**Kick-off: six-axis arc welding robot for hire**

A rental firm that hires out complete welding cells needs a six-axis arc welding robot, delivered on a pedestal with its wire feeder and torch. Its customers are small fabricators, many of them new to robots. Cells run two shifts and move every few weeks. We plan 1,200 a year. Works cost, without feeder, torch and control cabinet, is to stay under 9,000 euros.

**Performance**
- Payload 5 kg, its centre of mass up to 150 mm ahead of the tool face and 100 mm to the side.
- Reach 1.44 m from the first axis to the wrist centre.
- Each axis moved by itself: 120°/s for the three that carry the arm, 280°/s for the three of the wrist.
- At least 300° of swing, to serve fixtures on both sides.
- For thin sheet, play in the drive of any one main axis may move the wrist by 0.6 mm at most at full reach.
- 20,000 hours before a main drive has to be opened.

**Fit**
- The cell's bed plate has four M16 threads on 490 × 400 mm and leaves 750 × 550 mm for the foot. The robot's mounting face must stand 540 mm above the plate.
- Tool face to ISO 9409-1-40-4-M6.
- The firm's feeder weighs 6.5 kg and has four M6 threads on 160 × 120 mm. Its torch hose packs are 1.1 m long.
- The complete unit may weigh 450 kg, for the firm's lifting gear.

**Hard use**
- Renters will drive axes into their ends of travel. That may cost a cheap part, not a main structural part or a drive.
- With the drives off, one person must be able to free one joint at a time while the others stay held.
- The robot must remember its position for 14 days unplugged.
- Welding current must not pass through the joints.
- Expect spatter and grinding dust.

Processes and suppliers are open.

The designer's answer:

## What 1.44 m of reach does to the shoulder

I put the shoulder 150 mm ahead of the first axis, with a 600 mm lower arm. The wrist centre lies 720 mm along the tube and 120 mm above the elbow, so 730 mm from it. At 70° of lean the reach is 150 + 600 × sin 70° + 730 = 1,444 mm.

I estimate 52 kg for the upper arm with feeder and welding gear, which is about 2 kg of the payload. The other 3 kg and half of the 16 kg lower arm also hang at the elbow: 63 × 9.81 × 0.564 = 350 Nm at the shoulder. About the elbow, 52 kg at 0.176 m and 3 kg at 0.955 m make 118 Nm.

## Where motors, balance and feeder go

| Choice | Taken | Rejected, at the brief's limits |
|---|---|---|
| Elbow drive | Motor at the shoulder, working a crank and a parallel rod | Motor at the elbow: the shoulder carries 350 + 118 + 32 Nm for the 5.8 kg motor = 500 Nm |
| Balance | Two tension springs | None: 350 Nm against a 340 Nm drive. Counterweight on a 300 mm tail: 127 kg, so about 490 kg in all |
| Main reducers | Our own two-stage spur train, used three times | Bought precision reducers: three costly units in every robot |
| Wrist motors | Behind the elbow | At the wrist: 5 kg more at 0.72 m, beside the arc |
| Feeder | On the elbow housing | On the pedestal: a 1.1 m hose cannot follow a 1.44 m reach |

The springs run from 170 mm above the shoulder axis to the elbow axis. At full lean each is stretched 150 mm at 9.5 N/mm, giving 1,420 N. The pair gives 2 × 1,420 × 0.170 = 480 Nm. That overbalances the arm by 130 Nm, or by about 150 Nm without the other 3 kg of payload, which the drive holds easily.

## One gearbox, used three times

The stages are 15:161 at module 1 and 13:147 at module 1.5, together 121:1. At 750 Nm peak the last mesh carries 750 / 0.110 = 6.8 kN on a 28 mm face, so the gears are case hardened and ground.

The last pair is matched to 0.03 mm of play and the first keeps 0.04 mm. At the wrist that is 1,444 × (0.03/110 + 0.04/80.5/11.3) = 0.46 mm.

Each hollow output shaft runs in two taper roller bearings with 88 mm between load centres. At the waist the stretched arm tips with about 670 Nm, or 7.6 kN per bearing. The trains run in oil for the sake of the 20,000 hours.

## Six drives against their loads

| Axis | Static need, Nm | Motor × ratio, before losses | Rated / peak, Nm |
|---|---|---|---|
| 1 | none; about 60 kg·m² to swing | 3 × 121.4 = 364 | 340 / 500 |
| 2 | 350; about 150 at most with springs | 364 | 340 / 750 |
| 3 | 118 | 364 | 340 / 400 |
| 4 | 5 × 9.81 × 0.255, plus the hand = 13 | 0.6 × 60 = 36 | 25 / 35 |
| 5 | 5 × 9.81 × 0.235, plus 0.6 for the hand and 4.9 reacted from axis 6 = 17 | 0.6 × 80.8 = 48 | 22 / 30 |
| 6 | 5 × 9.81 × 0.1 = 4.9 | 0.6 × 51.4 = 31 | 8 / 12 |

Axis 1 reaches full speed in about 0.25 s.

The rod's lever shrinks from 190 to 65 mm at 70° of elbow. There 118 Nm puts 1.8 kN on the 34 × 3 tube, only 6 MPa.

## A thin wrist at the end of a long tube

Two concentric shafts, 12 and 20 mm across, run down the 100 mm tube. Belts of 5:1 drive them, and spur and bevel pairs in the wrist do the rest. The tilt shaft then carries 30 / 16.2 = 1.9 Nm and twists 0.6°, or 0.04° at the tilt. With all the reduction ahead of it, 30 Nm would twist it 10°.

A phenolic disc insulates the torch. Its sensor threads are blind, and 5.4 mm of air separates the flange screws' heads from the sensor.

## Castings, plate and gears at 1,200 a year

| Pieces | Material | Process |
|---|---|---|
| Base, waist lid, gear covers | cast iron | sand cast, milled, bored |
| Frame, crank, bearing carrier | ductile iron | sand cast, machined |
| Lower arm, elbow housing, drive carrier | A356 | sand cast with cores, bored |
| Belt cover, motor lids, hub caps | A356 | gravity die cast |
| Wrist fork; tilt housing | A356; cast steel | investment cast, machined |
| Output wheels | 16MnCr5 | forged, hobbed, hardened, ground |
| Other spur gears, except the motors' own pinions | 16MnCr5 | turned, hobbed, hardened, ground |
| Pedestal, brackets, feeder tray | S235 | laser cut; bent or welded where needed |
| Arm tube, spindle, end ring, rod | S355 | sawn or turned |
| Pivots, stub shafts, tool flange | 42CrMo4 | turned |
| Balance springs; their rollers | spring steel; phosphor bronze | coiled; turned |
| Insulator | phenolic laminate | turned |

Sand patterns suit 1,200 large castings. They ask for 2° of draft on most walls and typically 3 mm of stock on machined faces. The 3,600 identical output wheels justify forging dies. One gear-cover casting serves both shoulders; only the tapped filler boss differs. The arm tube is bored after its pad is welded on, so weld distortion is cut away at its end seats.

The pedestal is two bent 5 mm walls between 20 mm plates. Three spacers carry the base, so it cannot rock.

Motors with brakes and resolvers, bearings, seals, belts, pulleys and sockets are bought. A gear works cuts the bevel gears.

## Twelve cables through a turning waist

Each motor has a power and a resolver cable. Together they fill 67% of a 26 mm grommet. A 950 mm loop in the base winds and unwinds like a clock spring, so the trunk bends with the swing and hardly twists.

The resolver board sits on a shelf behind the connector plate. Above the sockets are six guarded brake buttons at 30 mm pitch, 14 mm apart between guards. Each opens only its own brake.

## Building it, and getting back in

1. Build the waist gearbox in its lid, close it with the frame and bolt it to the base.
2. Lower the arm between the shoulders. Build the left gearbox, which sets the axis; clamp the floating bearing carrier on the right; then build the right gearbox.
3. Build wrist and upper arm on the bench. Fit the rod, upper arm and springs, hooking the springs on with the arm upright, where each pulls 140 N.
4. Slide in the harness on its guide, close the base and bolt on the pedestal.
5. Add feeder, sensor and torch.

The connector plate draws out with its board and uncovers the battery while the robot stays bolted down. Elbow shims are changed from outside.

## Check against the brief

| Target | Verdict |
|---|---|
| 5 kg with offsets | Met: with the springs fitted, every static need is below the rated torque |
| Reach 1.44 m | Met: 1,444 mm |
| 120 and 280°/s, singly | Met: at most 3,770 of 4,000 rpm (axis 5) and 2,430 of 3,000 (main axes) |
| 300° swing | Met: 340° |
| Play 0.6 mm | Met when new on axes 1 and 2: at most 0.46 mm. To be tested on axis 3, where the play of the rod's bearings adds to that of the gears |
| 20,000 hours | To be tested, once the life of gears and bearings has been worked out |
| Bed plate, foot, height | Met: 490 × 400 holes, 660 × 490 foot, 540 mm |
| Tool face, feeder threads | Met: four M6 on a 40 mm circle round a 25 mm bore; feeder holes on 160 × 120 mm |
| 1.1 m hose | To be tested; I estimate 950 mm at the farthest pose |
| 450 kg | Met: 225 + 128 + 12 = 365 kg budgeted |
| Ends of travel | Axes 1 to 3 have a replaceable pin or buffers. Their strength isn't shown: axis 1 alone brings 60 × 2.09² / 2 = 131 J at full speed, so pin, buffers, the castings behind them and the drives' gears have to be calculated, then tested. Missed on axes 4 to 6, and where axes 2 and 3 together raise the tube past 108° above level: these limits rely on the controller. Before release, axes 4 and 5 need stops with replaceable buffers, axis 6 a trailing stop, as it turns more than once, and the crank a buffer against the frame; their room and strength have to be worked out |
| Freeing one joint | Met in part: with the cabinet's 24 V on, each brake opens alone. Missed on axes 2 and 3 until their braking resistors are sized, as weight and springs move the freed arm. Coupled joints still follow: the elbow's angle when axis 2 moves, bend and turn when axis 4 moves, and turn when axis 5 moves. The effort by hand is to be tested. Will the firm accept joints that follow? Parting them would take motors at the elbow and wrist |
| 14 days' memory | To be tested: 0.7 Ah allows 2.1 mA on average, before the NiCd cells' self-discharge and ageing, which have to be taken off; I estimate 18 days |
| Welding current | Met at the tool flange; the feeder's own insulation to be tested |
| Spatter and dust | To be tested: joints are sealed, but springs and hoses lie open |
| 9,000 euros | Not costed; this has to be done before release. The shared gear train, common cover casting and sand castings serve it |

The first of these trade-offs I accept; the others stay open:
- Axes 5 and 6 cannot both run at full speed when their motions add at the motor. The same holds for axes 2 and 3.
- Axis 3's 400 Nm peak at 70° of elbow would put 6.2 kN on the rod's bearings, above their static rating of about 5 kN. The controller must limit it there, but it cannot limit a blow at the end of travel: the rod's bearings must be recalculated for that, and enlarged if they fall short.
- The arm must be slung before brake 2 or 3 is released, as weight and springs then move it. Before the robot is released, the cabinet must get braking resistors for the windings of motors 2 and 3, still to be sized so that with the drives off a freed arm only creeps, yet yields to a push by hand. The model still lacks these resistors, the stops for axes 4 to 6 and the crank's buffer.
- The frame's bolt bosses are much thicker than its 11 mm walls and may hold small shrinkage voids at their roots. The first castings must be sectioned there, and the bosses cored or chilled if voids reach the threads.

design.py (build123d, millimetres) builds the pieces and their assembly, and ends with product, the parts list, where each made piece names the folder of its shop programs. Its other words: bodies: what moves as one, the first standing still; joins: how the copies of a body hold; joints: a tree, each at 0 in the pose drawn; after: joints that move first; loops: pins that close a linkage; couples: gears, screws, belts and cables; springs: their two ends; cables: drawn only; order: each copy with the way it comes from, and how far; show: about six seconds of the product at work; stands: false if it is held, hung or bolted down; mounted: what a wall, door or bench holds; part_of: the larger machine; yearly: how many are made in a year; spec: the ratings, loads, sizes and flows of such a product; drives: what moves each axis; tools: tool points with their payload; harnesses: wires and cables with their ends, holds and runs, cut to length. Part 1 of 5:

FILE: design.py
"""Six-axis arc welding robot: 5 kg payload, 1.44 m reach, parallel rod, on a pedestal with wire feeder and torch."""
import functools
import itertools
import math

from build123d import *


# ---- Axes and pose
BED, MOUNT = 22, 540  # the pedestal is bolted to the cell's bed plate, which is left out; the mounting face above that plate
SHOULDER_X, SHOULDER_Z = 150, 475
LOWER_ARM, ELBOW_RISE, UPPER_ARM, WRIST, CRANK = 600, 120, 720, 85, 190
LEAN, ELBOW = -51, 13  # axes 2 and 3, from lower arm upright and tube square to it

# ---- Shop allowances
DRAFT, STOCK, SAW_STOCK, LEAD_IN, TIGHT, FIRM, PLAY, SLIP = 2, 3, 1, 0.5, 0.03, 0.09, 0.05, 0.01
SHIM, FLAT = 0.5, 0.5  # a shim is picked to preload each pair of bearings and to set each bevel gear; pulleys sit on flats
PITCH = {3: 0.5, 4: 0.7, 5: 0.8, 6: 1, 8: 1.25, 10: 1.5, 12: 1.75, 16: 2}
DIAMOND_LAND = 1  # cases and flanges close on one round dowel or pilot and one diamond pin, which takes up the scatter of their distance
COLLAR_OVER, COLLAR_T, RECESS_OVER, RECESS_DEPTH = 2, 1.5, 2.5, 1.7  # the closed joint traps that pin's collar in a recess
CLEAR = {3: 3.4, 4: 4.5, 5: 5.5, 6: 6.6, 8: 9, 10: 11, 16: 18}

# ---- Backlash
# The pinion shafts stand on fixed centres, bored with their wheel's seats. All flanks are ground after hardening; their run-out takes 0.011 of a pair's play.
# The last pairs of axes 1 to 3 are matched by tooth thickness to 0.03, under one minute of arc; the other spur pairs keep 0.04, and the bevel pairs are shimmed to 0.02.
BACKLASH, OUTPUT_BACKLASH, BEVEL_BACKLASH = 0.02, 0.015, 0.01  # taken off each gear
RUN_OUT = 0.015
MOTOR_SLIDE = 0.4  # each motor is slid into mesh at its wheel's high spot, and clamped


def polar(radius, angle, x=0, y=0):
    return x + radius * math.cos(math.radians(angle)), y + radius * math.sin(math.radians(angle))


def bolt_circle(diameter, count, first=0, x=0, y=0):
    return [polar(diameter / 2, first + 360 * k / count, x, y) for k in range(count)]


def oblong(x0, x1, y0, y1, r):
    return [(x0 + r, y0 + r, r), (x1 - r, y0 + r, r), (x1 - r, y1 - r, r), (x0 + r, y1 - r, r)]


def both(spots):
    return [(x, side * y) for x, y in spots for side in (1, -1)]


def shifted(spots, at):
    return [(x + at[0], y + at[1]) for x, y in spots]


def corner_angle(a, b, opposite):
    return math.degrees(math.acos((a * a + b * b - opposite * opposite) / (2 * a * b)))


def centres(pinion, wheel):
    return pinion[0] * (pinion[1] + wheel[1]) / 2


def direction(x, y):
    return math.degrees(math.atan2(y, x))


def tip(gear):
    return gear[0] * (gear[1] + 2 + 2 * gear[2])


def journal(bearing):
    return bearing[0] + (TIGHT if bearing[0] > 20 else TIGHT / 2)


def cup_seat(bearing):
    return bearing[1] - (TIGHT if bearing[1] > 40 else TIGHT / 2)


# ---- Pedestal
SLAB, SPACER_D, SPACER_H, COLUMN_WALL, COLUMN_BEND = 20, 90, 45, 5, 8
COLUMN_X, COLUMN_L, COLUMN_W = -15, 500, 310
COLUMN_H = MOUNT - SPACER_H - 2 * SLAB
PEDESTAL_FOOT, PEDESTAL_TOP = oblong(-345, 315, -245, 245, 20), oblong(-330, 300, -240, 240, 20)
ANCHORS, LIFTING_THREADS = both([(-230, 200), (260, 200)]), both([(-300, 208), (270, 208)])
GUIDE_SLEEVE, SLEEVE_IN_TOP, SLEEVE_IN_BASE = 25, 4, 8  # the two rear feet are located

# ---- Base
BASE_PLAN = [(0, 0, 222), (-355, 101, 25), (-355, -101, 25)]
LEDGE_PLAN, LEDGE_H = [(-210, 180, 14), (-371, 168, 12), (-371, -168, 12), (-210, -180, 14)], 20
HUMP_PLAN = [(-217, 144, 20), (-354, 100, 23), (-354, -100, 23), (-217, -144, 20), (0, 0, -238)]
BASE_WALL, BASE_RIM, BASE_TOP, HUMP_TOP, FOOT_H = 8, 92, 122, 180, 35
FEET = [(245, 0), *both([(-200, 190)])]
SLOPE = 50
PANEL = Plane((-312, 0, 122), x_dir=(0, -1, 0), z_dir=(-math.sin(math.radians(SLOPE)), 0, math.cos(math.radians(SLOPE))))
PANEL_T, PANEL_OPENING, PANEL_SCREWS = 4, oblong(-86, 86, -38, 47, 4), both([(-94, 45), (94, 45)])
POWER_AT, SIGNAL_AT = (30, 6), (-57, 6)
BUTTON_D, BUTTON_THREAD, BUTTON_L, BUTTON_GUARD, BUTTON_PITCH, BUTTON_ROW = 12, 0.75, 20, 16, 30, 37  # brake release
BUTTONS = [(BUTTON_PITCH * (axis - 3.5), BUTTON_ROW) for axis in range(1, 7)]  # one for each axis, 1 to 6 from the left, too far apart for one finger to press two
POWER_SCREWS = [(POWER_AT[0] + x, POWER_AT[1] + y) for x, y in both([(-51.5, 16), (51.5, 16)])]  # size 16B bulkhead housing
SIGNAL_SCREWS = bolt_circle(30, 4, 45, *SIGNAL_AT)  # M23 flange socket
FLOOR_Z, FLOOR_T = 8, 4  # floor plate
FLOOR_SCREWS = both([(146, 146), (-90, 189), (-364, 50)])
SHELF_T, SHELF_AT, SHELF_FOOT, SHELF_SCREWS = 3, 29, 14, [(x, -7.5) for x in (-66, 0, 66)]  # the board's shelf on the back of the connector plate
STOP_AT, STOP_D, STOP_SEAT, STOP_SHANK, STOP_H, LUG_REACH = (196, 0), 20, 95, 32, 71, 199
MARK_ANGLE, MARK_R, MARK_Z, MARK_W, MARK_T, MARK_L, MARK_H = -73, 209, 97, 12, 10, 62, 68
MARK_SCREWS = [(-1.5, y) for y in (28, 48)]  # set in from the casting's rim, to leave a wall beside their threads
BOARD_AT, BOARD_L, BOARD_W, BOARD_T, STANDOFF = 57, 90, 160, 1.6, 7  # serial measurement board
RESOLVER_PLUGS, BUS_NETS = (-58.5, -37, -15.5, 15.5, 37, 58.5), ("+24V", "GND", "SDI_P", "SDI_N", "SDO_P", "SDO_N")
BOARD_HOLES = both([(-39, 74), (39, 74)]) + [(39, 0), (-39, 0)]
BATTERY_AT, BATTERY, STRAP_T, STRAP_SPAN = (-312, 30), (52, 44, 30), 1.5, 70
STRAP_SCREWS, BATTERY_STOPS = bolt_circle(STRAP_SPAN, 2, 90, *BATTERY_AT), bolt_circle(BATTERY[0] + 7.2, 2, 0, *BATTERY_AT)

# ---- Gear train of axes 1 to 3; levels are measured along the output shaft
MAIN_WHEEL, MAIN_PINION = (1.5, 147, -0.4), (1.5, 13, 0.4)  # module, teeth, shift
FIRST_WHEEL, FIRST_PINION = (1, 161, -0.3), (1, 15, 0.3)
LAYSHAFT = (centres(MAIN_PINION, MAIN_WHEEL), 0)
MOTOR_AT = (LAYSHAFT[0] + centres(FIRST_PINION, FIRST_WHEEL), 0)
TRAIN_ANGLE = 45  # the train runs down and back from axis 2
WAIST_MOTOR_R, TOWER, TOWER_ROOF = 171, 40, 188  # the motor of axis 1 stands on a tower, left of the rod
WAIST_FOLD = corner_angle(LAYSHAFT[0], WAIST_MOTOR_R, centres(FIRST_PINION, FIRST_WHEEL))
WAIST_MOTOR, WAIST_LAYSHAFT = polar(WAIST_MOTOR_R, 180 - WAIST_FOLD), (-LAYSHAFT[0], 0)
SHAFT_END, INNER_BOSS, TUB_BACK, TUB_FLOOR, SPLIT = 76, 80, 88, 96, 145
TUB_MOUTHS = ((1, INNER_BOSS), (-1, SHAFT_END))  # the right boss stands flush with its shaft, for the bearing carrier
COVER_SEAT, COVER_ROOF, MOTOR_PAD, HUB_TOP, CAP_T = 156, 156, 170, 197, 7
SEAL_AT, INNER_AT, INNER_LEDGE, OUTER_AT, LAY_LOW, LAY_HIGH, FIRST_AT = 80.5, 93, 122, 160, 90, 165, 139
RIM_FROM, RIM_TO, WEB_FROM, FIRST_W, BOLT_SEAT = 108, 136, 124, 14, 123
# The output bearings stand back to back, 88 between their load centres: the cups bear on the housing, the cones on the seal ring and on a circlip.
INNER_BEARING, OUTER_BEARING, LAY_BEARING = (100, 140, 25), (60, 110, 23.75), (15, 42, 14.25)  # 32920, 30212, 30302
INNER_SHOULDER, OUTER_SHOULDER, HUB_CLIP, HUB_CLIP_AT = 131, 98, (57, 68, 2), OUTER_AT + OUTER_BEARING[2] + SHIM  # DIN 471 groove
LAY_MOUTH, WAIST_SEAL, WAIST_SEAL_AT, CORD, CORD_AT = 104, (55, 70, 8), 190, 2, 84
MAIN_SEAL, SPIGOT_D, SPIGOT_H, CABLE_BORE, LAY_SEAT = (115, 140, 12), 56, 3, 44, 16
LINER_BORE, LINER_D, LINER_SEAT, LINER_RIM = 36, 42, 46, 54
SHAFT_DOWEL, SHAFT_BOLTS = bolt_circle(78, 8)[:1], bolt_circle(78, 8)[1:]
WAIST_LEVEL = BASE_TOP - SHAFT_END
COVER_PLAN = [(0, 0, 142), (158, -100, 16), (220, -78, 16), (248, -40, 24), (248, 40, 24), (220, 78, 16), (158, 100, 16)]
TUB_PLAN = [(0, 0, 146), (154, -88, 32), (212, -66, 32), (243, -38, 32), (243, 38, 32), (212, 66, 32), (154, 88, 32)]
COVER_BOLTS = [(-126, 0), *both([polar(126, 135), (0, 126), (72, 115), (158, 100), (220, 78)])]
HUB_BOLTS, HUB_BOLT_BOSS = COVER_BOLTS[:7], 38  # inside the cover, bosses wall these bolts' recesses off from the oil
COVER_DOWELS = both([(115, 110)])
PLUGS, PLUG_TOP = both([(-46, 91)]), 180
CAP_D, HUB_CAP_D, CAP_SCREWS, WAIST_CAP_SCREWS = 146, 138, bolt_circle(148, 3, 60), bolt_circle(132, 6, 30)
WAIST_PLAN = [(0, 0, 146), (*WAIST_MOTOR, 66), (*WAIST_LAYSHAFT, 108)]
LID_BOLTS = [*(polar(134, a) for a in (-90, -54, -18, 18, 54, 90)), (-95, 137), polar(55, 130, *WAIST_MOTOR), *(polar(97, a, *WAIST_LAYSHAFT) for a in (160, 215)), (-100, -107)]
LID_DOWELS = [(131, 0), polar(97, 185, *WAIST_LAYSHAFT)]
WAIST_PLUG, LID_PLUGS, TUB_HOLD, TUB_DRAIN, DECK, APRON = (104, 0), bolt_circle(176, 4, 45), (87, 331), (0, 300), 230, 275
APRON_DIP, APRON_DIP_W = 252, 112  # the crank and the rod's eye swing through a dip in the apron
DRAIN_ANGLE = -36
# Filled to the foot of its filler, the waist's oil stands half way up both upper bearings; their air leaves by two drilled ways. The seal above them is packed with grease
OIL_LEVEL, AIR_WAY_AT, PINION_BOSS, PINION_BOSS_TOP = 173, 186, 62, 196
PINION_AIR_WAY = Plane((WAIST_LAYSHAFT[0] - PINION_BOSS / 2, 0, WAIST_LEVEL + AIR_WAY_AT), z_dir=(-1, 0, 0))
HUB_AIR_WAY = Plane((OUTER_BEARING[1] / 2, 0, WAIST_LEVEL + AIR_WAY_AT)).rotated((0, -60, 0))
WAIST_DRAIN = Plane((*polar(122, DRAIN_ANGLE), 92), z_dir=(*polar(1, DRAIN_ANGLE), 0))
MOTOR_FLANGE, MOTOR_D, MOTOR_SPIGOT, MOTOR_BODY, MOTOR_L = 112, 98, 40, 126, 154
MOTOR_BOLTS = bolt_circle(130, 4, 45)
MOTOR_BOX, MOTOR_SOCKETS = [(0, 0, 53), (74, -14, 12), (74, 14, 12)], both([(70, 13)])
MOTOR_LID_SCREWS, LID_T = [*both([polar(45, 125)]), *both([polar(52, 40)])], 5

# ---- Lower arm, crank, rod and springs
ARM_SIDE = [(0, 0, 96), (76, 482, 16), (112, 578, -60), (0, LOWER_ARM, 36), (-126, 520, -100), (-146, 170, -120)]
ARM_ROOT_W, ARM_TOP_W, ARM_ROOM, ARM_SLOT = 56, 50, 43, 26  # half widths
ARM_BOSS, ARM_BOSS_TOP = (-6, 424), 54.5  # for the user's hose clip
SUPPORT_BEARING, SUPPORT_AT, CARRIER_D, CARRIER_BORE, CRANK_HUB = (120, 150, 16), 44, 192, 112, 109  # 61824
CARRIER_BOLTS = bolt_circle(176, 4, 45)
STOP_R, STOP_W, STOP_ANGLE, BUFFER_Y, BUFFER_D, BUFFER_L = 114, 30, 71, 71, 25, 20  # stops of axis 2
GUIDE_T, GUIDE_SCREWS, GUIDE_CLIPS = 8, [(40, 190), (40, 420)], [(59, 120), (59, 330)]
ELBOW_BEARING, ELBOW_BEARING_AT, ELBOW_SEAL = (25, 47, 15), 31, (30, 47, 4)  # 32005
ROD_D, ROD_WALL, ROD_START, EYE_D, EYE_W, ROD_BEARING = 34, 3, 20, 54, 36, (20, 42, 16)  # 63004
ELBOW_STOPS = [polar(CRANK, 180 - angle, EYE_D / 2 + BUFFER_L, z) for angle, z in ((70.5, 0), (-67.5, LOWER_ARM))]  # the rod's eyes meet buffers on the arm's back
CRANK_IN, CRANK_OUT = 20, 40
SPRING_Y, SPRING_Z, SPRING_D, SPRING_WIRE, SPRING_COILS, SPRING_FREE = 108, 170, 50, 7.5, 43, 450
SPRING_LOOP, SPRING_NECK, SPRING_TURNS, CONE_TURNS = 35, 24, 47, 3  # the loops bear 630 MPa at full lean
SPRING_SPAN = math.dist(polar(LOWER_ARM, 90 - LEAN), (0, SPRING_Z))
SPRING_FITTED = SPRING_SPAN + SPRING_LOOP
ROLLER_W, PIVOT_D, LUG_IN = 17, 16, 117
BRACKET_T, BRACKET_W, BRACKET_KNEE, BRACKET_BEND, BRACKET_R, BRACKET_EAR, LIFT_HOLE = 6, 60, 21, 25, 8, 54, 28

# ---- Upper arm; x runs along the tube from the elbow axis
BARREL_R, BARREL_FRONT, CHEEK_IN, CHEEK_OUT, TAIL_OUT = 64, 175, 53, 74, 68
CASE_FRONT, CASE_FLOOR, CASE_BACK, CARRIER_T, ROLL_MOTOR_X = -32, -40, -78, 10, -20
ROLL_WHEEL, ROLL_PINION = (1, 160, -0.3), (1, 16, 0.3)
ROLL_FIRST_WHEEL, ROLL_FIRST_PINION = (1, 84, -0.3), (1, 14, 0.3)
ROLL_MOTOR = (-112, 0)
ROLL_FOLD = 180 - corner_angle(centres(ROLL_PINION, ROLL_WHEEL), -ROLL_MOTOR[0], centres(ROLL_FIRST_PINION, ROLL_FIRST_WHEEL))
ROLL_LAYSHAFT = polar(centres(ROLL_PINION, ROLL_WHEEL), ROLL_FOLD)
ROLL_ASIDE, ROLL_LIFT = polar(-6, ROLL_FOLD), 7  # the roll wheel passes the pinion's rear bearing off centre, in a relief of the case
CASE_PLAN = [(0, 0, 98), (*ROLL_LAYSHAFT, 58), (*ROLL_MOTOR, 45)]
CASE_BOLTS = [*(polar(92, a) for a in (-120, -60, -10, 40, 90)), polar(52, 125, *ROLL_LAYSHAFT), polar(39, 200, *ROLL_MOTOR)]
CASE_DOWELS = [polar(92, 15), polar(39, 170, *ROLL_MOTOR)]
TUBE_BEARING, TUBE_SEAL, SMALL_BEARING, WHEEL_SEAL = (80, 110, 16), (90, 110, 8), (10, 26, 8), (40, 52, 7)  # 61916, 6000
TUBE_BEARINGS_AT, ROLL_WHEEL_AT, ROLL_WHEEL_W, ROLL_FIRST_AT = (-38, 150), -58, 12, -42
ROLL_BOLTS, SPINDLE_BORE = bolt_circle(70, 8), 58
TUBE_D, TUBE_WALL, TUBE_FROM, TUBE_TO, RING_T, RING_BORE = 100, 4, 186, 600, 20, 80
TUBE_SEAT, REAR_GRIP, FRONT_GRIP = 93, 50, 23  # spindle and ring are finished first, then pressed into the bored tube with retaining compound
FRONT_BEARING_AT, RING_WEB, RING_CLIP = 544, 6, (32, 38.9, 1.5)  # the drive shafts' front bearing, in the ring's web
STUB_BOLTS, STUB_SEAT, STUB_RIM, STUB_FLANGE = bolt_circle(52, 4, 45), 34, 66, 8
PAD_TOP, PAD_SCREWS, SIDE_PADS = 226, both([(-22, 18), (4, 18)]), [(0, 120), (135, 120)]
PLATE_AT, PLATE_T, BELT_COVER_H = -255, 8, 45
BELT_PITCH, BELT_W, SMALL_PULLEY, LARGE_PULLEY, BELT_SPAN = 3, 9, 18, 90, 66
BELTS_AT, MOTOR_SHAFT = (-296.5, -277.5), 8  # axes 5 and 6
HUB_SLIT, HUB_END, HUB_WALL, PINCH_AT, PINCH_OUT, PINCH_SEAT = 6, 13, 10, 9.5, 4.5, 6  # the pulleys' clamp hubs, from the middle of the belt
BELT_PLAN = oblong(-108, 108, -64, 64, 36)
PLATE_SCREWS, BELT_COVER_SCREWS = both([(0, 52)]), both([(-62, 55), (62, 55)])
SMALL_MOTOR, SMALL_SPIGOT, SMALL_BOLTS, FACE_THREADS = 70, 30, bolt_circle(80, 4, 45), bolt_circle(55, 4, -90)
ROLL_MOTOR_BOLTS, WRIST_MOTOR_BOLTS = shifted(SMALL_BOLTS[:3], ROLL_MOTOR), FACE_THREADS[:3]  # the three of four that a key reaches, past the cheek or the belt
WRIST_MOTOR_L, WRIST_BOX_L, ROLL_MOTOR_L, ROLL_BOX_L = 152, 24, 226, 36
ROLL_BOX = oblong(-38, 38, -98, 46, 10)
ROLL_LID_SCREWS = [(x, y) for x in (-31, 31) for y in (-91, 39)]
ROLL_SOCKETS, WRIST_SOCKETS = [(-16, -54), (-16, -80)], both([(49, 12)])
INNER_SHAFT, OUTER_SHAFT, SHAFT_WALL = (12, -302, 523), (20, -282.5, 541), 2.5  # diameter, from, to
SHAFT_BUSH, SHAFT_BEARING = (12, 16, 12), (20, 37, 9)  # 6904
FRONT_BUSH_AT, COLLAR_D, COLLAR_SCREW_AT = 510, 28, 5

# ---- Wrist; x from the wrist centre
WRIST_BACK, HEAD_R, HEAD_W, DRUM_R, DRUM_W, CHEEK_BORE = TUBE_TO - UPPER_ARM, 47, 54, 46, 13, 70
WRIST_SPIGOT = WRIST_BACK - 4
WRIST_BOLTS, WRIST_COVER_SCREWS = bolt_circle(89, 4), bolt_circle(81, 4, 45)
WRIST_DOWEL = [polar(45, 45)]
GREASE_PLUG, GREASE_SEAT = (-78, -20), 41
GREASE_RELIEF = Plane(Pos(WRIST_BACK + 8, 0) * Rot(155, 0, 0) * Pos(0, 0, TUBE_D / 2 + 0.5) * Rot(-12, 0, 0))
BEND_PINION, BEND_WHEEL, TURN_PINION, TURN_WHEEL = (0.8, 13, 0.3), (0.8, 42, -0.3), (0.8, 18, 0), (0.8, 37, 0)
PINION_Y, SPUR_AT, SPUR_W, SPUR_L, SPUR_PIN = centres(BEND_PINION, BEND_WHEEL), WRIST_SPIGOT - 3, 8, 20, 14
BEVEL, MITRE = (1, 13, 65, 10), (2, 19, 19, 8)  # module, teeth, mate's teeth, face
MITRE_TOE, MITRE_HEEL, MITRE_BACK, MITRE_HUB, MITRE_PIN = 14.5, 22, 29, 24, 25.5
SQUARE, SQUARE_FROM, STEM_BOLT_AT = 8, 21, 73.5  # the square that drives the flange
SQUARE_TIGHT = 0.015  # it is matched to the mitre gear's socket and pressed in, so that its flats drive both ways without play
DRIVING_PIN, DRIVING_PIN_TIGHT = 4, 0.02  # the two pins that drive the idler's mitre are pressed into its sleeve, which is reamed under size
DRUM_SEAL, DRUM_GROOVE, GROOVE_W = 78, 1.45, 2.7  # O-rings between drum and cheeks
RING_SEAT, RING_RIM, RING_BACK, RING_FLANGE, TILT_BEARING_AT = 42, 64, 37, 42, 46  # the idler's mitre passes through its ring
RING_SCREWS, AXLE_SCREWS, AXLE_DOWELS = bolt_circle(51, 4, 45), [polar(13, a) for a in (90, 180, 270)], both([polar(13, 135)])
PINION_BEARING, PILOT_BEARING, STEM_D = (8, 22, 7), (6, 13, 5), 10  # 608, 686
PINION_JOURNAL = PINION_BEARING[0] + 0.011  # m5, for a bearing with C3 play
PINION_NEEDLES, IDLER_NEEDLES, NOSE_SEAL = (12, 16, 10), (12, 16, 10), (25, 37, 7)
NOSE_BEARING, STEM_BEARING, STEM_BORE = (20, 37, 9), (10, 22, 6), 18.5  # 71904 and 71900, back to back with 38 between their load centres
IDLER_NEEDLES_AT, THRUST_WASHER = (32, 18), (12.2, 20, 1)
KEEPER_SCREWS = [(y, 14) for y in (PINION_Y, -PINION_Y)]
NOSE_D, NOSE_FROM, NOSE_TO, NOSE_BEARING_AT, STEM_BEARING_AT = 46, 48, 75, 56, MITRE_BACK + SHIM
FLANGE_D, FLANGE_BORE, FLANGE_BOLTS, FLANGE_DOWEL = 50, 25, bolt_circle(40, 4, 45), [(0, 20)]  # ISO 9409-1-40-4-M6

# ---- Harness clips
CLIP_BORES, CLIP_WALL, CLIP_TAB, CLIP_EAR = {"Trunk clip": 26, "Branch clip": 18, "Twin clip": 15, "Lead clip": 12}, 2.5, 1.6, 10
BASE_CLIP, BASE_CLIP_Z, DECK_CLIPS, FRAME_CLIP, FRAME_POST, POST_STUD, TAIL_CLIP, TAIL_POST = (-142, -114), 48, [(-182, 10), (-128, -82)], (25, 411), 45, 8, (-140, 10), 14
BASE_EARTHS, FRAME_EARTH, ARM_EARTH, TAIL_EARTH = [(-200, -120), (-168, -132)], (-98, -48), (60, 215), (-96, 4)  # earth screws, on bare faces
EARTH_WASHER, ROLL_CLIP = 0.7, (30, 62)
TOWER_CLIP = Plane((WAIST_MOTOR[0], WAIST_MOTOR[1] + MOTOR_FLANGE / 2, WAIST_LEVEL + MOTOR_PAD + TOWER + STOCK), x_dir=(0, 0, 1), z_dir=(0, 1, 0)).rotated((-1, 0, 0)).location * Pos(-11, 0)
COVER_CLIPS, COVER_CLIP_AT = [(0, 108, 15), (180, 108, -15), (90, 64, -45)], 24  # on the belt cover: the way its wall looks, how far out it stands, and the place along it
# Axis 1 bends the trunk and doesn't twist it: the liner and its arm lead it round, and it winds and unwinds on a mat in the base like a clock spring.
LOOP_TURN, LOOP_POST_AT, LOOP_POST, LOOP_ARM_T, LOOP_PINCH, LOOP_JAW = -15, 58, 25, 10, -33, 13
MAT_T, MAT_PLAN, MAT_SCREWS = 1.5, [(0, 0, 192), (-205, 70, 10), (-205, -70, 10)], [(0, 0), *both([(-203, 68)])]

# ---- Welding gear
SENSOR_D, INSULATOR_T, SENSOR_L, SENSOR_BOLTS, HOLDER_BOLTS = 74, 18, 52, bolt_circle(60, 4), bolt_circle(30, 4, 45)
SENSOR_PILOT, SENSOR_DOWEL, SENSOR_SEAT, HOLDER_PILOT, HOLDER_DOWEL = 24, [(0, -20)], 34, 16, [(0, -15)]
HOLDER_T, HOLDER_W, HOLDER_TAIL, HOLDER_KNEE, HOLDER_BEND, HOLDER_R, TORCH_AT = 8, 66, 50, 42, 30, 12, 48
TORCH_BOLTS, TORCH_SEAT, TORCH_TAIL, NECK_L, NECK_R, NECK_BEND, NOZZLE_L = bolt_circle(53, 2), 40, 70, 120, 100, 22, 75
TRAY_T, TRAY_R, TRAY_FROM, TRAY_TO, TRAY_LEFT, TRAY_RIGHT, TRAY_DROP = 6, 8, -300, 20, 70, -134, 100
FEEDER_SCREWS = [(x, y) for x in (-270, -110) for y in (-80, 40)]
FEEDER_OUTLET, OUTLET_THREAD, CONNECTOR_L = Plane((-42, -48, 56), x_dir=(0, 1, 0), z_dir=(1, 0, 0)), (33, 14), 102  # Euro central connector, M33 x 2
FEEDER_PORTS, PORT_FACE, CONNECTOR_BOSS = [(-90, 40), (-88, 82), (-66, 18)], -68, 38  # coolant return and feed, and the sensor's socket

SIDE, END = Plane.XZ, Plane.YZ  # levels on SIDE count toward the robot's right
TUBE_END = Plane((0, 0, ELBOW_RISE), x_dir=(0, 1, 0), z_dir=(1, 0, 0))
WAIST = Plane.XY.offset(WAIST_LEVEL)


def train_plane(side):
    """Plane of a shoulder gear train in the frame: 1 is the left one (axis 2), -1 the right one (axis 3)."""
    x, z = polar(1, 180 + TRAIN_ANGLE)
    return Plane((SHOULDER_X, 0, SHOULDER_Z), x_dir=(x, 0, z), z_dir=(0, side, 0))


# ---- Sketches and features. The machined ones are noted in FEATURES, from which the programs take their sizes.
FEATURES = []


def tangents(circles, inset=0):
    """The straight runs of a band laid anticlockwise round circles (x, y, r); a negative r is a hollow."""
    runs = []
    for (x0, y0, r0), (x1, y1, r1) in zip(circles, circles[1:] + circles[:1]):
        normal = math.degrees(math.atan2(y1 - y0, x1 - x0) - math.acos((r0 - r1) / math.hypot(x1 - x0, y1 - y0)))
        runs.append((polar(r0 - inset, normal, x0, y0), polar(r1 - inset, normal, x1, y1)))
    return runs


def outline(circles, level=0, on=Plane.XY, inset=0):
    """The sketch inside that band."""
    if len(circles) == 1:
        x, y, r = circles[0]
        edges = [Edge.make_circle(r - inset, Plane((x, y, 0)))]
    else:
        lines, edges = [Edge.make_line(a, b) for a, b in tangents(circles, inset)], []
        for line, following in zip(lines, lines[1:] + lines[:1]):
            edges.append(line)
            if (line @ 1 - following @ 0).length > 1e-6:
                edges.append(Edge.make_tangent_arc(line @ 1, line % 1, following @ 0))
    return on.offset(level) * Face(Wire(edges))


def plate(circles, start, end, on=Plane.XY, mode=Mode.ADD, inset=0):
    extrude(outline(circles, start, on, inset), end - start, dir=on.z_dir, mode=mode)


def rounds(spots, d, start, end, on=Plane.XY, mode=Mode.ADD):
    extrude([outline([(x, y, d / 2)], start, on) for x, y in spots], end - start, dir=on.z_dir, mode=mode)


def drafted(circles, start, end, on=Plane.XY, edge=0, draft=DRAFT, inset=0):
    """A block that narrows from start to end, where its edge is rounded."""
    slant = abs(end - start) * math.tan(math.radians(draft))
    block = Solid.make_loft([outline(circles, start, on, inset).outer_wire(), outline(circles, end, on, inset + slant).outer_wire()], ruled=True)
    return block.fillet(edge, block.faces().sort_by(Axis(on.origin, on.z_dir))[-1 if end > start else 0].edges()) if edge else block


def bosses(spots, d, start, end, on=Plane.XY, edge=0, draft=DRAFT):
    return [drafted([(x, y, d / 2)], start, end, on, edge, draft) for x, y in spots]


def two_way(circles, half, on=SIDE, edge=0, inset=0):
    """A block with draft to both sides of its parting."""
    return drafted(circles, 0, half, on, edge, inset=inset).fuse(drafted(circles, 0, -half, on, edge, inset=inset))


def spun(points, on=Plane.XY):
    """A solid of revolution through (diameter, level) or (diameter, level, corner radius)."""
    section = Face(Wire.make_polygon([(0, p[0] / 2, p[1]) for p in points]))
    for d, z, r in (p for p in points if len(p) == 3):
        section = section.fillet_2d(r, [section.vertices().sort_by_distance((0, d / 2, z))[0]])
    return on * Solid.revolve(section, 360, Axis.Z)


def steps(start, *lengths):
    """The outline of a stepped shaft or bore from level start, each step as (diameter, the level at which it ends)."""
    levels = [start, *(z for _, z in lengths)]
    return [(d, z) for (d, _), a, b in zip(lengths, levels, levels[1:]) for z in (a, b)]


def turned(outside, inside=None, edge=LEAD_IN):
    """Revolves the section between two outlines that rise along z, with every outer corner chamfered."""
    inside = inside or [(0, outside[0][1]), (0, outside[-1][1])]
    corners, section = [Vector(d / 2, z) for d, z in outside + inside[::-1]], []
    for before, corner, after in zip(corners[-1:] + corners, corners, corners[1:] + corners[:1]):
        a, b = corner - before, after - corner
        size = min(edge, a.length / 2.5, b.length / 2.5)
        square = corner.X > 0 and a.cross(b).Z > 0 and abs(a.dot(b)) < 1e-6 and size > 0.15
        section += [corner - a.normalized() * size, corner + b.normalized() * size] if square else [corner]
    FEATURES.append(dict(kind="section", points=[(p.X, p.Y) for p in section]))
    revolve(Face(Wire.make_polygon([(p.X, 0, p.Y) for p in section])), Axis.Z)


def faced(circles, start, end, on=Plane.XY, kind="face"):
    FEATURES.append(dict(kind=kind, circles=circles, start=start, end=end, on=on))
    plate(circles, start, end, on, Mode.SUBTRACT)


def pocket(circles, start, end, on=Plane.XY):
    faced(circles, start, end, on, "pocket")


def spigot(d, outside, start, end, on=Plane.XY):
    FEATURES.append(dict(kind="spigot", d=d, outside=outside, start=start, end=end, on=on))
    extrude(on.offset(start) * Face(Wire.make_circle(outside / 2), [Wire.make_circle(d / 2)]), end - start, dir=on.z_dir, mode=Mode.SUBTRACT)


def back_bored(d, start, end, on=Plane.XY):
    """A seat on the far side of a wall, with a step for its lead-in; it is cut through the wall's bore."""
    faced([(0, 0, d / 2)], start, end, on, "back bore")
    faced([(0, 0, d / 2 + 0.15)], start, start + math.copysign(2, end - start), on, "back bore")


def face_groove(d, width, start, end, on):
    FEATURES.append(dict(kind="face groove", d=d, width=width, start=start, end=end, on=on))
    add(on * ring(d - width, d + width, end - start, start), mode=Mode.SUBTRACT)


def hole_set(kind, spots, d, start, end, on, section, **more):
    """Holes whose section is given as (diameter, depth) from their mouth."""
    FEATURES.append(dict(kind=kind, spots=spots, d=d, start=start, end=end, on=on, **more))
    way = math.copysign(1, end - start)
    tool = spun([(0, start), *((across, start + way * depth) for across, depth in section), (0, start + way * section[-1][1])])
    add([tool.moved(on.location * Pos(x, y)) for x, y in spots], mode=Mode.SUBTRACT)


def drilled(spots, d, start, end, on=Plane.XY, kind="drill"):
    hole_set(kind, spots, d, start, end, on, [(d, 0), (d, abs(end - start))])


def counterbored(spots, d, start, end, on=Plane.XY):
    drilled(spots, d, start, end, on, "counterbore")


def pin_recess(spots, d, face, way, on=Plane.XY):
    counterbored(spots[-1:], d + RECESS_OVER, face, face + way * RECESS_DEPTH, on)


def grooved(d, start, end, on=Plane.XY):
    drilled([(0, 0)], d, start, end, on, "groove")


def countersunk(spots, m, start, end, on=Plane.XY):
    head = 2.24 * m + 0.04
    hole_set("drill", spots, CLEAR[m], start, end, on, [(head, 0), (CLEAR[m], (head - CLEAR[m]) / 2), (CLEAR[m], abs(end - start))], sink=head)


def bored(spots, d, start, end, on=Plane.XY):
    """A fine-bored seat with its lead-in."""
    hole_set("bore", spots, d, start, end, on, [(d + 2 * LEAD_IN, 0), (d, LEAD_IN), (d, abs(end - start))])


def reamed(spots, d, start, end, on=Plane.XY, through=False):
    depth = abs(end - start)
    hole_set("ream", spots, d, start, end, on, [(d, 0), (d, depth)] + ([] if through else [(d - 0.2, depth), (d - 0.2, depth + 1)]), through=through)


def tapped(spots, m, start, end, on=Plane.XY, through=False, pitch=None):
    depth, pitch = abs(end - start), pitch or PITCH[m]
    core = round(m - pitch + 0.01, 1)
    hole_set("tap", spots, m, start, end, on, [(m, 0), (m, depth)] + ([] if through else [(core, depth), (core, depth + 2 * pitch)]), through=through, pitch=pitch, core=core)


def marked(at, way):
    """A drilled dot on a face that looks that way. The dots of two links stand side by side when their axis is at zero."""
    hole_set("mark", [(0, 0)], 3, 1, -1.6, Plane(at, z_dir=way), [(3, 0), (3, 1.7), (0.1, 2.6)])


def half_tooth(module, teeth, shift, radius, play):
    """Half the angle that an involute tooth of 20 degrees takes up at a radius."""
    pressure, pitch_r = math.radians(20), module * teeth / 2
    here = math.acos(min(1, pitch_r * math.cos(pressure) / radius))
    thick = module * (math.pi / 2 + 2 * shift * math.tan(pressure)) - play
    return math.degrees(thick / (2 * pitch_r) + math.tan(pressure) - pressure - math.tan(here) + here)


def toothed(gear, start, end, play=BACKLASH):
    """Cuts the gaps of a spur gear, with a tooth on +x."""
    module, teeth, shift = gear
    FEATURES.append(dict(kind="teeth", gear=gear, start=start, end=end, play=play))
    top, root = tip(gear) / 2 + 0.05, tip(gear) / 2 - 2.25 * module
    foot = max(root, module * teeth / 2 * math.cos(math.radians(20)))
    flank = [(r, half_tooth(*gear, r, play)) for r in (foot, (foot + top) / 2, top)]
    edges = []
    for k in range(teeth):
        mid, step = 360 * k / teeth, 360 / teeth
        up, down = ([polar(r, mid + side * a) for r, a in flank] for side in (-1, 1))
        gap = [down[0], *([polar(root, mid + flank[0][1]), polar(root, mid + step - flank[0][1])] if foot > root else []), polar(foot, mid + step - flank[0][1])]
        edges += [Edge.make_three_point_arc(*up), Edge.make_line(up[2], down[2]), Edge.make_three_point_arc(*down[::-1]), *(Edge.make_line(a, b) for a, b in zip(gap, gap[1:]))]
    extrude(Pos(0, 0, start) * Face(Wire.make_circle(top + 2), [Wire(edges)]), end - start, dir=(0, 0, 1), mode=Mode.SUBTRACT)


def keyway(width, reach, start, end):
    FEATURES.append(dict(kind="keyway", width=width, reach=reach, start=start, end=end))
    plate(oblong(0, reach, -width / 2, width / 2, 0), start, end, mode=Mode.SUBTRACT)


def slot(x0, y0, x1, y1, width):
    return [(x0, y0, width / 2), (x1, y1, width / 2)]


def circles_at(spots, d):
    return [[(x, y, d / 2)] for x, y in spots]


def bend_length(thickness, angle, radius):
    return math.radians(abs(angle)) * (radius + (0.38 if radius <= thickness else 0.43) * thickness)


def past_bend(thickness, y, angle, radius):
    """Where a bend that starts at y takes the flat beyond it."""
    hinge = Pos(0, y, thickness + radius if angle > 0 else -radius)
    return hinge * Rot(angle, 0, 0) * hinge.inverse() * Pos(0, -bend_length(thickness, angle, radius))


def sheet(thickness, circles, cutouts=(), bends=()):
    """A flat blank with its cut-outs, folded along x at each (y where the bend starts, angle, inside radius)."""
    FEATURES.append(dict(kind="sheet", thickness=thickness, circles=circles, cutouts=cutouts, bends=bends))
    blank = Face(outline(circles).outer_wire(), [outline(c).outer_wire() for c in cutouts])
    place, low = Location(), -2000
    for y, angle, radius in [*bends, (2000, 0, 0)]:
        leg = blank.intersect(outline(oblong(-2000, 2000, low, y, 0))).faces()[0]
        flange = Solid.extrude(leg, (0, 0, thickness))
        add(flange.moved(place))
        if angle:
            axis = Axis((0, y, thickness + radius if angle > 0 else -radius), (math.copysign(1, angle), 0, 0))
            add(Solid.revolve(flange.faces().sort_by(Axis.Y)[-1], abs(angle), axis).moved(place))
            place, low = place * past_bend(thickness, y, angle, radius), y + bend_length(thickness, angle, radius)


# ---- Pedestal
def make_pedestal_foot():
    with BuildPart() as foot:
        sheet(SLAB, PEDESTAL_FOOT, circles_at([(COLUMN_X, 0)], 200))  # vent
        drilled(ANCHORS, 20, SLAB, 0)
    return foot.part


def make_pedestal_top():
    with BuildPart() as top:
        sheet(SLAB, PEDESTAL_TOP)
        tapped(LIFTING_THREADS, 10, SLAB, 0, through=True)
        tapped(FEET, 16, SLAB, 0, through=True)
        for foot in FEET[1:]:
            bored([foot], GUIDE_SLEEVE, SLAB, SLAB - SLEEVE_IN_TOP)
    return top.part


def make_pedestal_wall():
    corner, arc = COLUMN_BEND + COLUMN_WALL, bend_length(COLUMN_WALL, 90, COLUMN_BEND)
    leg, back = COLUMN_W / 2 - corner, COLUMN_L - 2 * corner
    with BuildPart() as wall:
        sheet(COLUMN_WALL, oblong(0, COLUMN_H, 0, 2 * (leg + arc) + back, 0), bends=[(leg, 90, COLUMN_BEND), (leg + arc + back, 90, COLUMN_BEND)])
    return wall.part


def make_foot_spacer():
    with BuildPart() as spacer:
        turned(steps(0, (SPACER_D, SPACER_H)), steps(0, (GUIDE_SLEEVE + 0.2, SPACER_H)), edge=1)
    return spacer.part


def make_guide_sleeve():
    top = SPACER_H + SLEEVE_IN_BASE
    with BuildPart() as sleeve:
        turned(steps(-SLEEVE_IN_TOP, (GUIDE_SLEEVE - PLAY, top)), steps(-SLEEVE_IN_TOP, (CLEAR[16], top)))
    return sleeve.part


# ---- Base
def base_form(wall):
    """The drum with its cone and its rear hump; with a wall, the room inside."""
    low = -STOCK - bool(wall)
    with BuildPart() as form:
        add(drafted(HUMP_PLAN, 50, HUMP_TOP - wall, edge=11 - wall, inset=wall))
        add(drafted(BASE_PLAN, low, BASE_RIM - wall, edge=11 - wall, inset=wall))
        add(spun([(0, 70), (400 - wall, 70), (400 - wall, BASE_RIM - wall - 1), (216, BASE_TOP - wall - 1, 30), (0, BASE_TOP - wall - 1)]))
        plate(oblong(-200, 200, -120, 120, 0), -wall - 2, 150, PANEL, Mode.SUBTRACT)
    return form.part


@functools.cache
def base_room():
    with BuildPart() as room:
        add(base_form(BASE_WALL))
        add([drafted(slot(*polar(50, a), *polar(260, a), 10), 190, 72, draft=1) for a in (22.5, 67.5, 112.5, -22.5, -67.5, -112.5)], mode=Mode.SUBTRACT)  # ribs
        add(spun([(0, 70), (230, 70), (160, 89), (0, 89)]))  # room for the loop arm
        add(bosses([(0, 0)], 124, BASE_TOP, 88, edge=4), mode=Mode.SUBTRACT)
        add(bosses(FLOOR_SCREWS, 26, 110, FLOOR_Z + FLOOR_T - STOCK, draft=1.3), mode=Mode.SUBTRACT)
        add(bosses(FEET[1:], 76, 190, -10, draft=1.3) + bosses([BASE_CLIP, *BASE_EARTHS], 24, 110, BASE_CLIP_Z - 2) + bosses([STOP_AT], 48, 110, 55, edge=4), mode=Mode.SUBTRACT)
        add(drafted(PANEL_OPENING, -14, 0, PANEL))
    return room.part


@functools.cache
def base_outside():
    with BuildPart() as base:
        add(base_form(0))
        add(drafted(oblong(200, 273, -30, 30, 14), -STOCK, FOOT_H + 2, edge=3))
        add([drafted(oblong(x - 34, x + 34, y - 34, y + 34, 14), -STOCK, FOOT_H + 2, edge=3) for x, y in both([(FEET[1][0], FEET[1][1] - 6)])])
        add(drafted(LEDGE_PLAN, -STOCK, LEDGE_H, edge=3))
        add(bosses([(0, 0)], 116, 110, BASE_TOP + STOCK))
        add(drafted(slot(110, 0, STOP_AT[0] - 21, 0, 14), 80, 106, edge=3))
        add(bosses([STOP_AT], 28, 80, STOP_SEAT + 2))
        add(drafted(slot(MARK_R - 4, 6, MARK_R - 7, 54, 22), 76, MARK_Z + STOCK).rotate(Axis.Z, MARK_ANGLE))
        add(drafted(oblong(-109, 109, -63, 63, 17), -2, 0, PANEL, draft=56))
    return base.part


def make_base():
    mark, wheel = (Plane.XY.rotated((0, 0, angle)) for angle in (MARK_ANGLE, 180))
    with BuildPart() as base:
        add(base_outside() - base_room())
        faced(oblong(-400, 300, -250, 250, 0), -STOCK, 0)
        pocket([(x, y, r - BASE_WALL + 2) for x, y, r in BASE_PLAN], 0, FLOOR_Z + FLOOR_T)
        tapped(FLOOR_SCREWS, 5, FLOOR_Z + FLOOR_T, FLOOR_Z + FLOOR_T + 12)
        counterbored([BASE_CLIP, *BASE_EARTHS], 26, BASE_CLIP_Z - 2, BASE_CLIP_Z)
        tapped([BASE_CLIP, *BASE_EARTHS], 6, BASE_CLIP_Z, BASE_CLIP_Z + 12)
        faced([(0, 0, 70)], BASE_TOP + STOCK, BASE_TOP)
        bored([(0, 0)], SPIGOT_D, BASE_TOP, BASE_TOP - SPIGOT_H - 1)
        pocket([(0, 0, 25)], BASE_TOP - SPIGOT_H - 1, 86)
        tapped(SHAFT_BOLTS, 10, BASE_TOP, 88, wheel, through=True)
        reamed(SHAFT_DOWEL, 8, BASE_TOP, BASE_TOP - 12, wheel)
        counterbored(FEET, 32, FOOT_H + 4, FOOT_H)
        drilled(FEET, CLEAR[16], FOOT_H, 0)
        bored(FEET[1:], GUIDE_SLEEVE, 0, SLEEVE_IN_BASE + 1)
        counterbored([STOP_AT], 28, STOP_SEAT + 2, STOP_SEAT)
        reamed([STOP_AT], STOP_D, STOP_SEAT, STOP_SEAT - STOP_SHANK)
        pocket(oblong(MARK_R - 24, MARK_R + 14, -12, 72, 9), MARK_Z + 8, MARK_Z, mark)
        tapped(shifted(MARK_SCREWS, (MARK_R, 0)), 5, MARK_Z, MARK_Z - 9, mark)
        tapped(PANEL_SCREWS, 5, 0, -10, PANEL, through=True)
    return base.part


def make_floor_plate():
    with BuildPart() as floor:
        sheet(FLOOR_T, [(x, y, r - BASE_WALL - 1) for x, y, r in BASE_PLAN], circles_at(FLOOR_SCREWS, CLEAR[5]))
        tapped(STRAP_SCREWS + BATTERY_STOPS + MAT_SCREWS, 4, FLOOR_T, 0, through=True)
    return floor.part


def make_glide_mat():
    with BuildPart() as mat:
        sheet(MAT_T, MAT_PLAN, circles_at(MAT_SCREWS, 5))
    return mat.part


SHELF = Plane((0, SHELF_T, BOARD_AT), x_dir=(0, 0, 1), z_dir=(0, -1, 0))


def make_board_shelf():
    """It comes out with the connector plate while the robot stays bolted down, and uncovers the battery."""
    reach = bend_length(SHELF_T, 90, SHELF_T) + BOARD_AT + BOARD_L / 2 - 2 * SHELF_T
    with BuildPart() as shelf:
        sheet(SHELF_T, oblong(-BOARD_W / 2, BOARD_W / 2, -SHELF_FOOT, reach, 4), circles_at(SHELF_SCREWS, CLEAR[4]), [(0, 90, SHELF_T)])
        tapped(BOARD_HOLES, 3, 0, -SHELF_T, SHELF, through=True)
    return shelf.part


def make_connector_plate():
    x, y = POWER_AT
    with BuildPart() as panel:
        sheet(PANEL_T, oblong(-104, 104, -58, 58, 12), [oblong(x - 43, x + 43, y - 18, y + 18, 2), [(*SIGNAL_AT, 10.2)], *circles_at(BUTTONS, BUTTON_D + 0.3), *circles_at(PANEL_SCREWS, CLEAR[5])])
        tapped(POWER_SCREWS + [(x, -SHELF_AT - y) for x, y in SHELF_SCREWS], 4, PANEL_T, 0, through=True)
        tapped(SIGNAL_SCREWS, 3, PANEL_T, 0, through=True)
    return panel.part


def make_battery_strap():
    arc, corner = bend_length(STRAP_T, 90, STRAP_T), 3 * STRAP_T
    roof = BATTERY[1] + 1 - 2 * STRAP_T
    foot, wall = (STRAP_SPAN - roof) / 2 - corner, BATTERY[2] + STRAP_T - corner - STRAP_T
    starts = [foot, foot + arc + wall, foot + 2 * arc + wall + roof, foot + 3 * arc + 2 * wall + roof]
    far = starts[-1] + arc + foot
    with BuildPart() as strap:
        sheet(STRAP_T, oblong(-12, 12, -7, far + 7, 2), circles_at([(0, 0), (0, far)], 5), [(y, a, STRAP_T) for y, a in zip(starts, (90, -90, -90, 90))])
    return strap.part


def make_stop_pin():
    with BuildPart() as pin:
        turned(steps(-STOP_SHANK, (STOP_D + TIGHT, STOP_H)), edge=1)
    return pin.part

def make_zero_mark():
    with BuildPart() as mark:
        sheet(MARK_W, [(1, 1, 1), (MARK_L - 1, 1, 1), (MARK_L - 1, MARK_T - 1, 1), (MARK_T + 4, MARK_T + 4, -4), (MARK_T - 1, MARK_H - 1, 1), (1, MARK_H - 1, 1)])
        drilled([(y, MARK_W / 2 + x) for x, y in MARK_SCREWS], CLEAR[5], -MARK_T, 0, SIDE)
    return mark.part


def make_measurement_board():
    with BuildPart() as board:
        with BuildSketch():
            Rectangle(BOARD_L, BOARD_W)
            with Locations(*BOARD_HOLES):
                Circle(1.6, mode=Mode.SUBTRACT)
        extrude(amount=BOARD_T)
    return board.part


# ---- Turning frame and the three main gearboxes
def buffer_seats():
    """The faces of two lugs on the left tub, square to the blow of the lower arm's stop."""
    return [Plane(Pos(SHOULDER_X, BUFFER_Y, SHOULDER_Z) * Rot(0, way * STOP_ANGLE, 0) * Pos(way * (STOP_W / 2 + BUFFER_L), 0, STOP_R) * Rot(0, -way * 90, 0)) for way in (1, -1)]


def tub_holes():
    """The holes by which each tub is held for milling, then tapped and plugged; the lowest is the drain."""
    return [*(polar(STOP_R, a, SHOULDER_X, SHOULDER_Z) for a in (165, 15)), TUB_HOLD, TUB_DRAIN]


def lower_seats(on, layshaft, mouth=INNER_BOSS):
    """Seats of the output seal and the inner bearing, and of the pinion shaft's inner cup."""
    shoulder = INNER_AT + INNER_BEARING[2]
    pocket([(0, 0, 82)], INNER_LEDGE + STOCK + 1, INNER_LEDGE, on)
    pocket([(0, 0, INNER_SHOULDER / 2)], INNER_LEDGE, shoulder - STOCK - 1, on)
    back_bored(cup_seat(INNER_BEARING), mouth, shoulder, on)
    pocket([(*layshaft, 30)], 108, LAY_MOUTH, on)
    bored([layshaft], cup_seat(LAY_BEARING), LAY_MOUTH, LAY_LOW, on)
    counterbored([layshaft], 32, LAY_LOW, LAY_LOW - 2, on)


def inner_core():
    shoulder = INNER_AT + INNER_BEARING[2] - STOCK
    return spun([(0, 70), (132, 70), (134, shoulder), (124, shoulder), (126, 130), (0, 130)])


def outer_core():
    return spun([(0, SPLIT), (93, SPLIT), (92, OUTER_AT + STOCK), (104, OUTER_AT + STOCK), (102, HUB_TOP + 15), (0, HUB_TOP + 15)])


def upper_seats(on, layshaft, motor, cap_screws, rise=0, roof=COVER_ROOF):
    """Seats of the outer bearings and the motor, and the threads for the cap."""
    pocket([(0, 0, OUTER_SHOULDER / 2)], COVER_ROOF, OUTER_AT + STOCK + 1, on)
    back_bored(cup_seat(OUTER_BEARING), HUB_TOP, OUTER_AT, on)
    bored([layshaft], cup_seat(LAY_BEARING), COVER_ROOF, LAY_HIGH + LAY_BEARING[2], on)
    counterbored([layshaft], 32, LAY_HIGH + LAY_BEARING[2], LAY_HIGH + LAY_BEARING[2] + 2, on)
    bored([motor], MOTOR_SPIGOT + 2 * MOTOR_SLIDE, roof, MOTOR_PAD + rise + STOCK + 1, on)
    half, pad = MOTOR_FLANGE / 2 + 1, Plane(on.location * Pos(*motor, rise))
    pocket(oblong(-half, half, -half, half, 11), MOTOR_PAD + 30, MOTOR_PAD, pad)
    tapped(cap_screws, 6, HUB_TOP, HUB_TOP - 16, on)
    tapped(MOTOR_BOLTS, 8, MOTOR_PAD, COVER_ROOF - 3, pad)


def frame_neck(wall):
    with BuildPart() as neck:
        with BuildSketch(Plane.XY.offset(DECK - 20)):
            Circle(143 - wall)
        for z, x, long, wide in ((DECK + 40, 22, 150, 141), (DECK + 130, 80, 160, 142)):
            with BuildSketch(Plane.XY.offset(z)), Locations((x, 0)):
                Ellipse(long - wall, wide - wall)
        loft()
    return neck.part


@functools.cache
def frame_outside():
    tower, half = Plane(WAIST.location * Pos(*WAIST_MOTOR, MOTOR_PAD + TOWER)), MOTOR_FLANGE / 2
    with BuildPart() as gap:  # between the cheeks; an apron closes its front
        plate(oblong(-TUB_BACK - 1, TUB_BACK + 1, DECK - 4, 700, 14), -300, 400, END)
        add(Solid.make_box(400, 400, APRON, Plane((60, -200, 0))) - frame_neck(10), mode=Mode.SUBTRACT)
        plate(oblong(-APRON_DIP_W / 2, APRON_DIP_W / 2, APRON_DIP, SHOULDER_Z, 14), 0, 400, END)
    with BuildPart() as frame:
        add(frame_neck(0) - gap.part)
        add(drafted(WAIST_PLAN, SPLIT - STOCK, MOTOR_PAD + STOCK, WAIST, edge=6))
        add(drafted([(0, 0, 144)], WAIST_LEVEL + SPLIT, DECK, edge=8, draft=1))
        add(bosses([(0, 0)], CAP_D + 4, MOTOR_PAD, HUB_TOP + STOCK, WAIST))
        add(bosses([WAIST_LAYSHAFT], PINION_BOSS, MOTOR_PAD, PINION_BOSS_TOP, WAIST, edge=4))
        add(drafted(slot(*WAIST_LAYSHAFT, -62, 0, 22), MOTOR_PAD, PINION_BOSS_TOP - 1, WAIST, edge=4))
        add([Solid.make_cylinder(6, 125, Plane((99, way * 95, 210), z_dir=(12, way * 3, 25))) for way in (1, -1)])  # ribs up the neck
        add(bosses([(0, 0)], 96, -TOWER, -10, tower))
        add(drafted(oblong(-half, half, -half, half, 11), STOCK, -23, tower, edge=2, draft=1))
        add([drafted(oblong(-15, 15, -12, 25, 5), -20, 0, seat, edge=2) for seat in buffer_seats()])
        for side, mouth in TUB_MOUTHS:
            train = train_plane(side)
            add(drafted(TUB_PLAN, SPLIT + STOCK, TUB_BACK, train, edge=22, draft=-1.1))
            add(bosses([(0, 0)], CARRIER_D + 2, TUB_BACK + 2, mouth - STOCK, train, draft=5))
            add(bosses([LAYSHAFT], 60, TUB_BACK + 2, INNER_BOSS + 1, train, edge=3))
            lug = [(SHOULDER_X - 20, SHOULDER_Z + 134, 8), (SHOULDER_X + 20, SHOULDER_Z + 134, 8), (SHOULDER_X, SHOULDER_Z + SPRING_Z, 14)]
            add(drafted(lug, -side * LUG_IN, -side * (SPLIT + STOCK), SIDE, draft=1.5))
    return frame.part


@functools.cache
def frame_rooms():
    """The oil spaces of the left, the right and the waist train."""
    with BuildPart() as tub:
        add(drafted(TUB_PLAN, SPLIT + STOCK + 1, TUB_FLOOR, edge=14, inset=11))
        add(bosses(COVER_BOLTS + COVER_DOWELS, 27, TUB_BACK, SPLIT + 10), mode=Mode.SUBTRACT)
        add(bosses([(0, 0)], 161, TUB_BACK, INNER_LEDGE + STOCK), mode=Mode.SUBTRACT)
        add(bosses([LAYSHAFT], 60, TUB_BACK, 107), mode=Mode.SUBTRACT)
        add(inner_core())
    with BuildPart() as waist:
        add(drafted([(0, 0, 126)], SPLIT, DECK - WAIST_LEVEL - 8, edge=6))
        add(bosses([(0, 0)], 146, 190, SPLIT - 1) + bosses([WAIST_PLUG], 30, 190, OIL_LEVEL), mode=Mode.SUBTRACT)
        add(drafted(oblong(-220, -68, -70, 110, 26), 190, SPLIT - 1), mode=Mode.SUBTRACT)
        add(drafted([(0, 0, 127), (*WAIST_MOTOR, 40), (*WAIST_LAYSHAFT, 87)], SPLIT - STOCK - 1, COVER_ROOF, edge=2))
        add(bosses([WAIST_MOTOR], 72, SPLIT, TOWER_ROOF, edge=4))
        add(bosses(LID_BOLTS + LID_DOWELS, 24, 190, SPLIT - 10), mode=Mode.SUBTRACT)
        add(outer_core())
    return train_plane(1) * tub.part, train_plane(-1) * tub.part, WAIST * waist.part
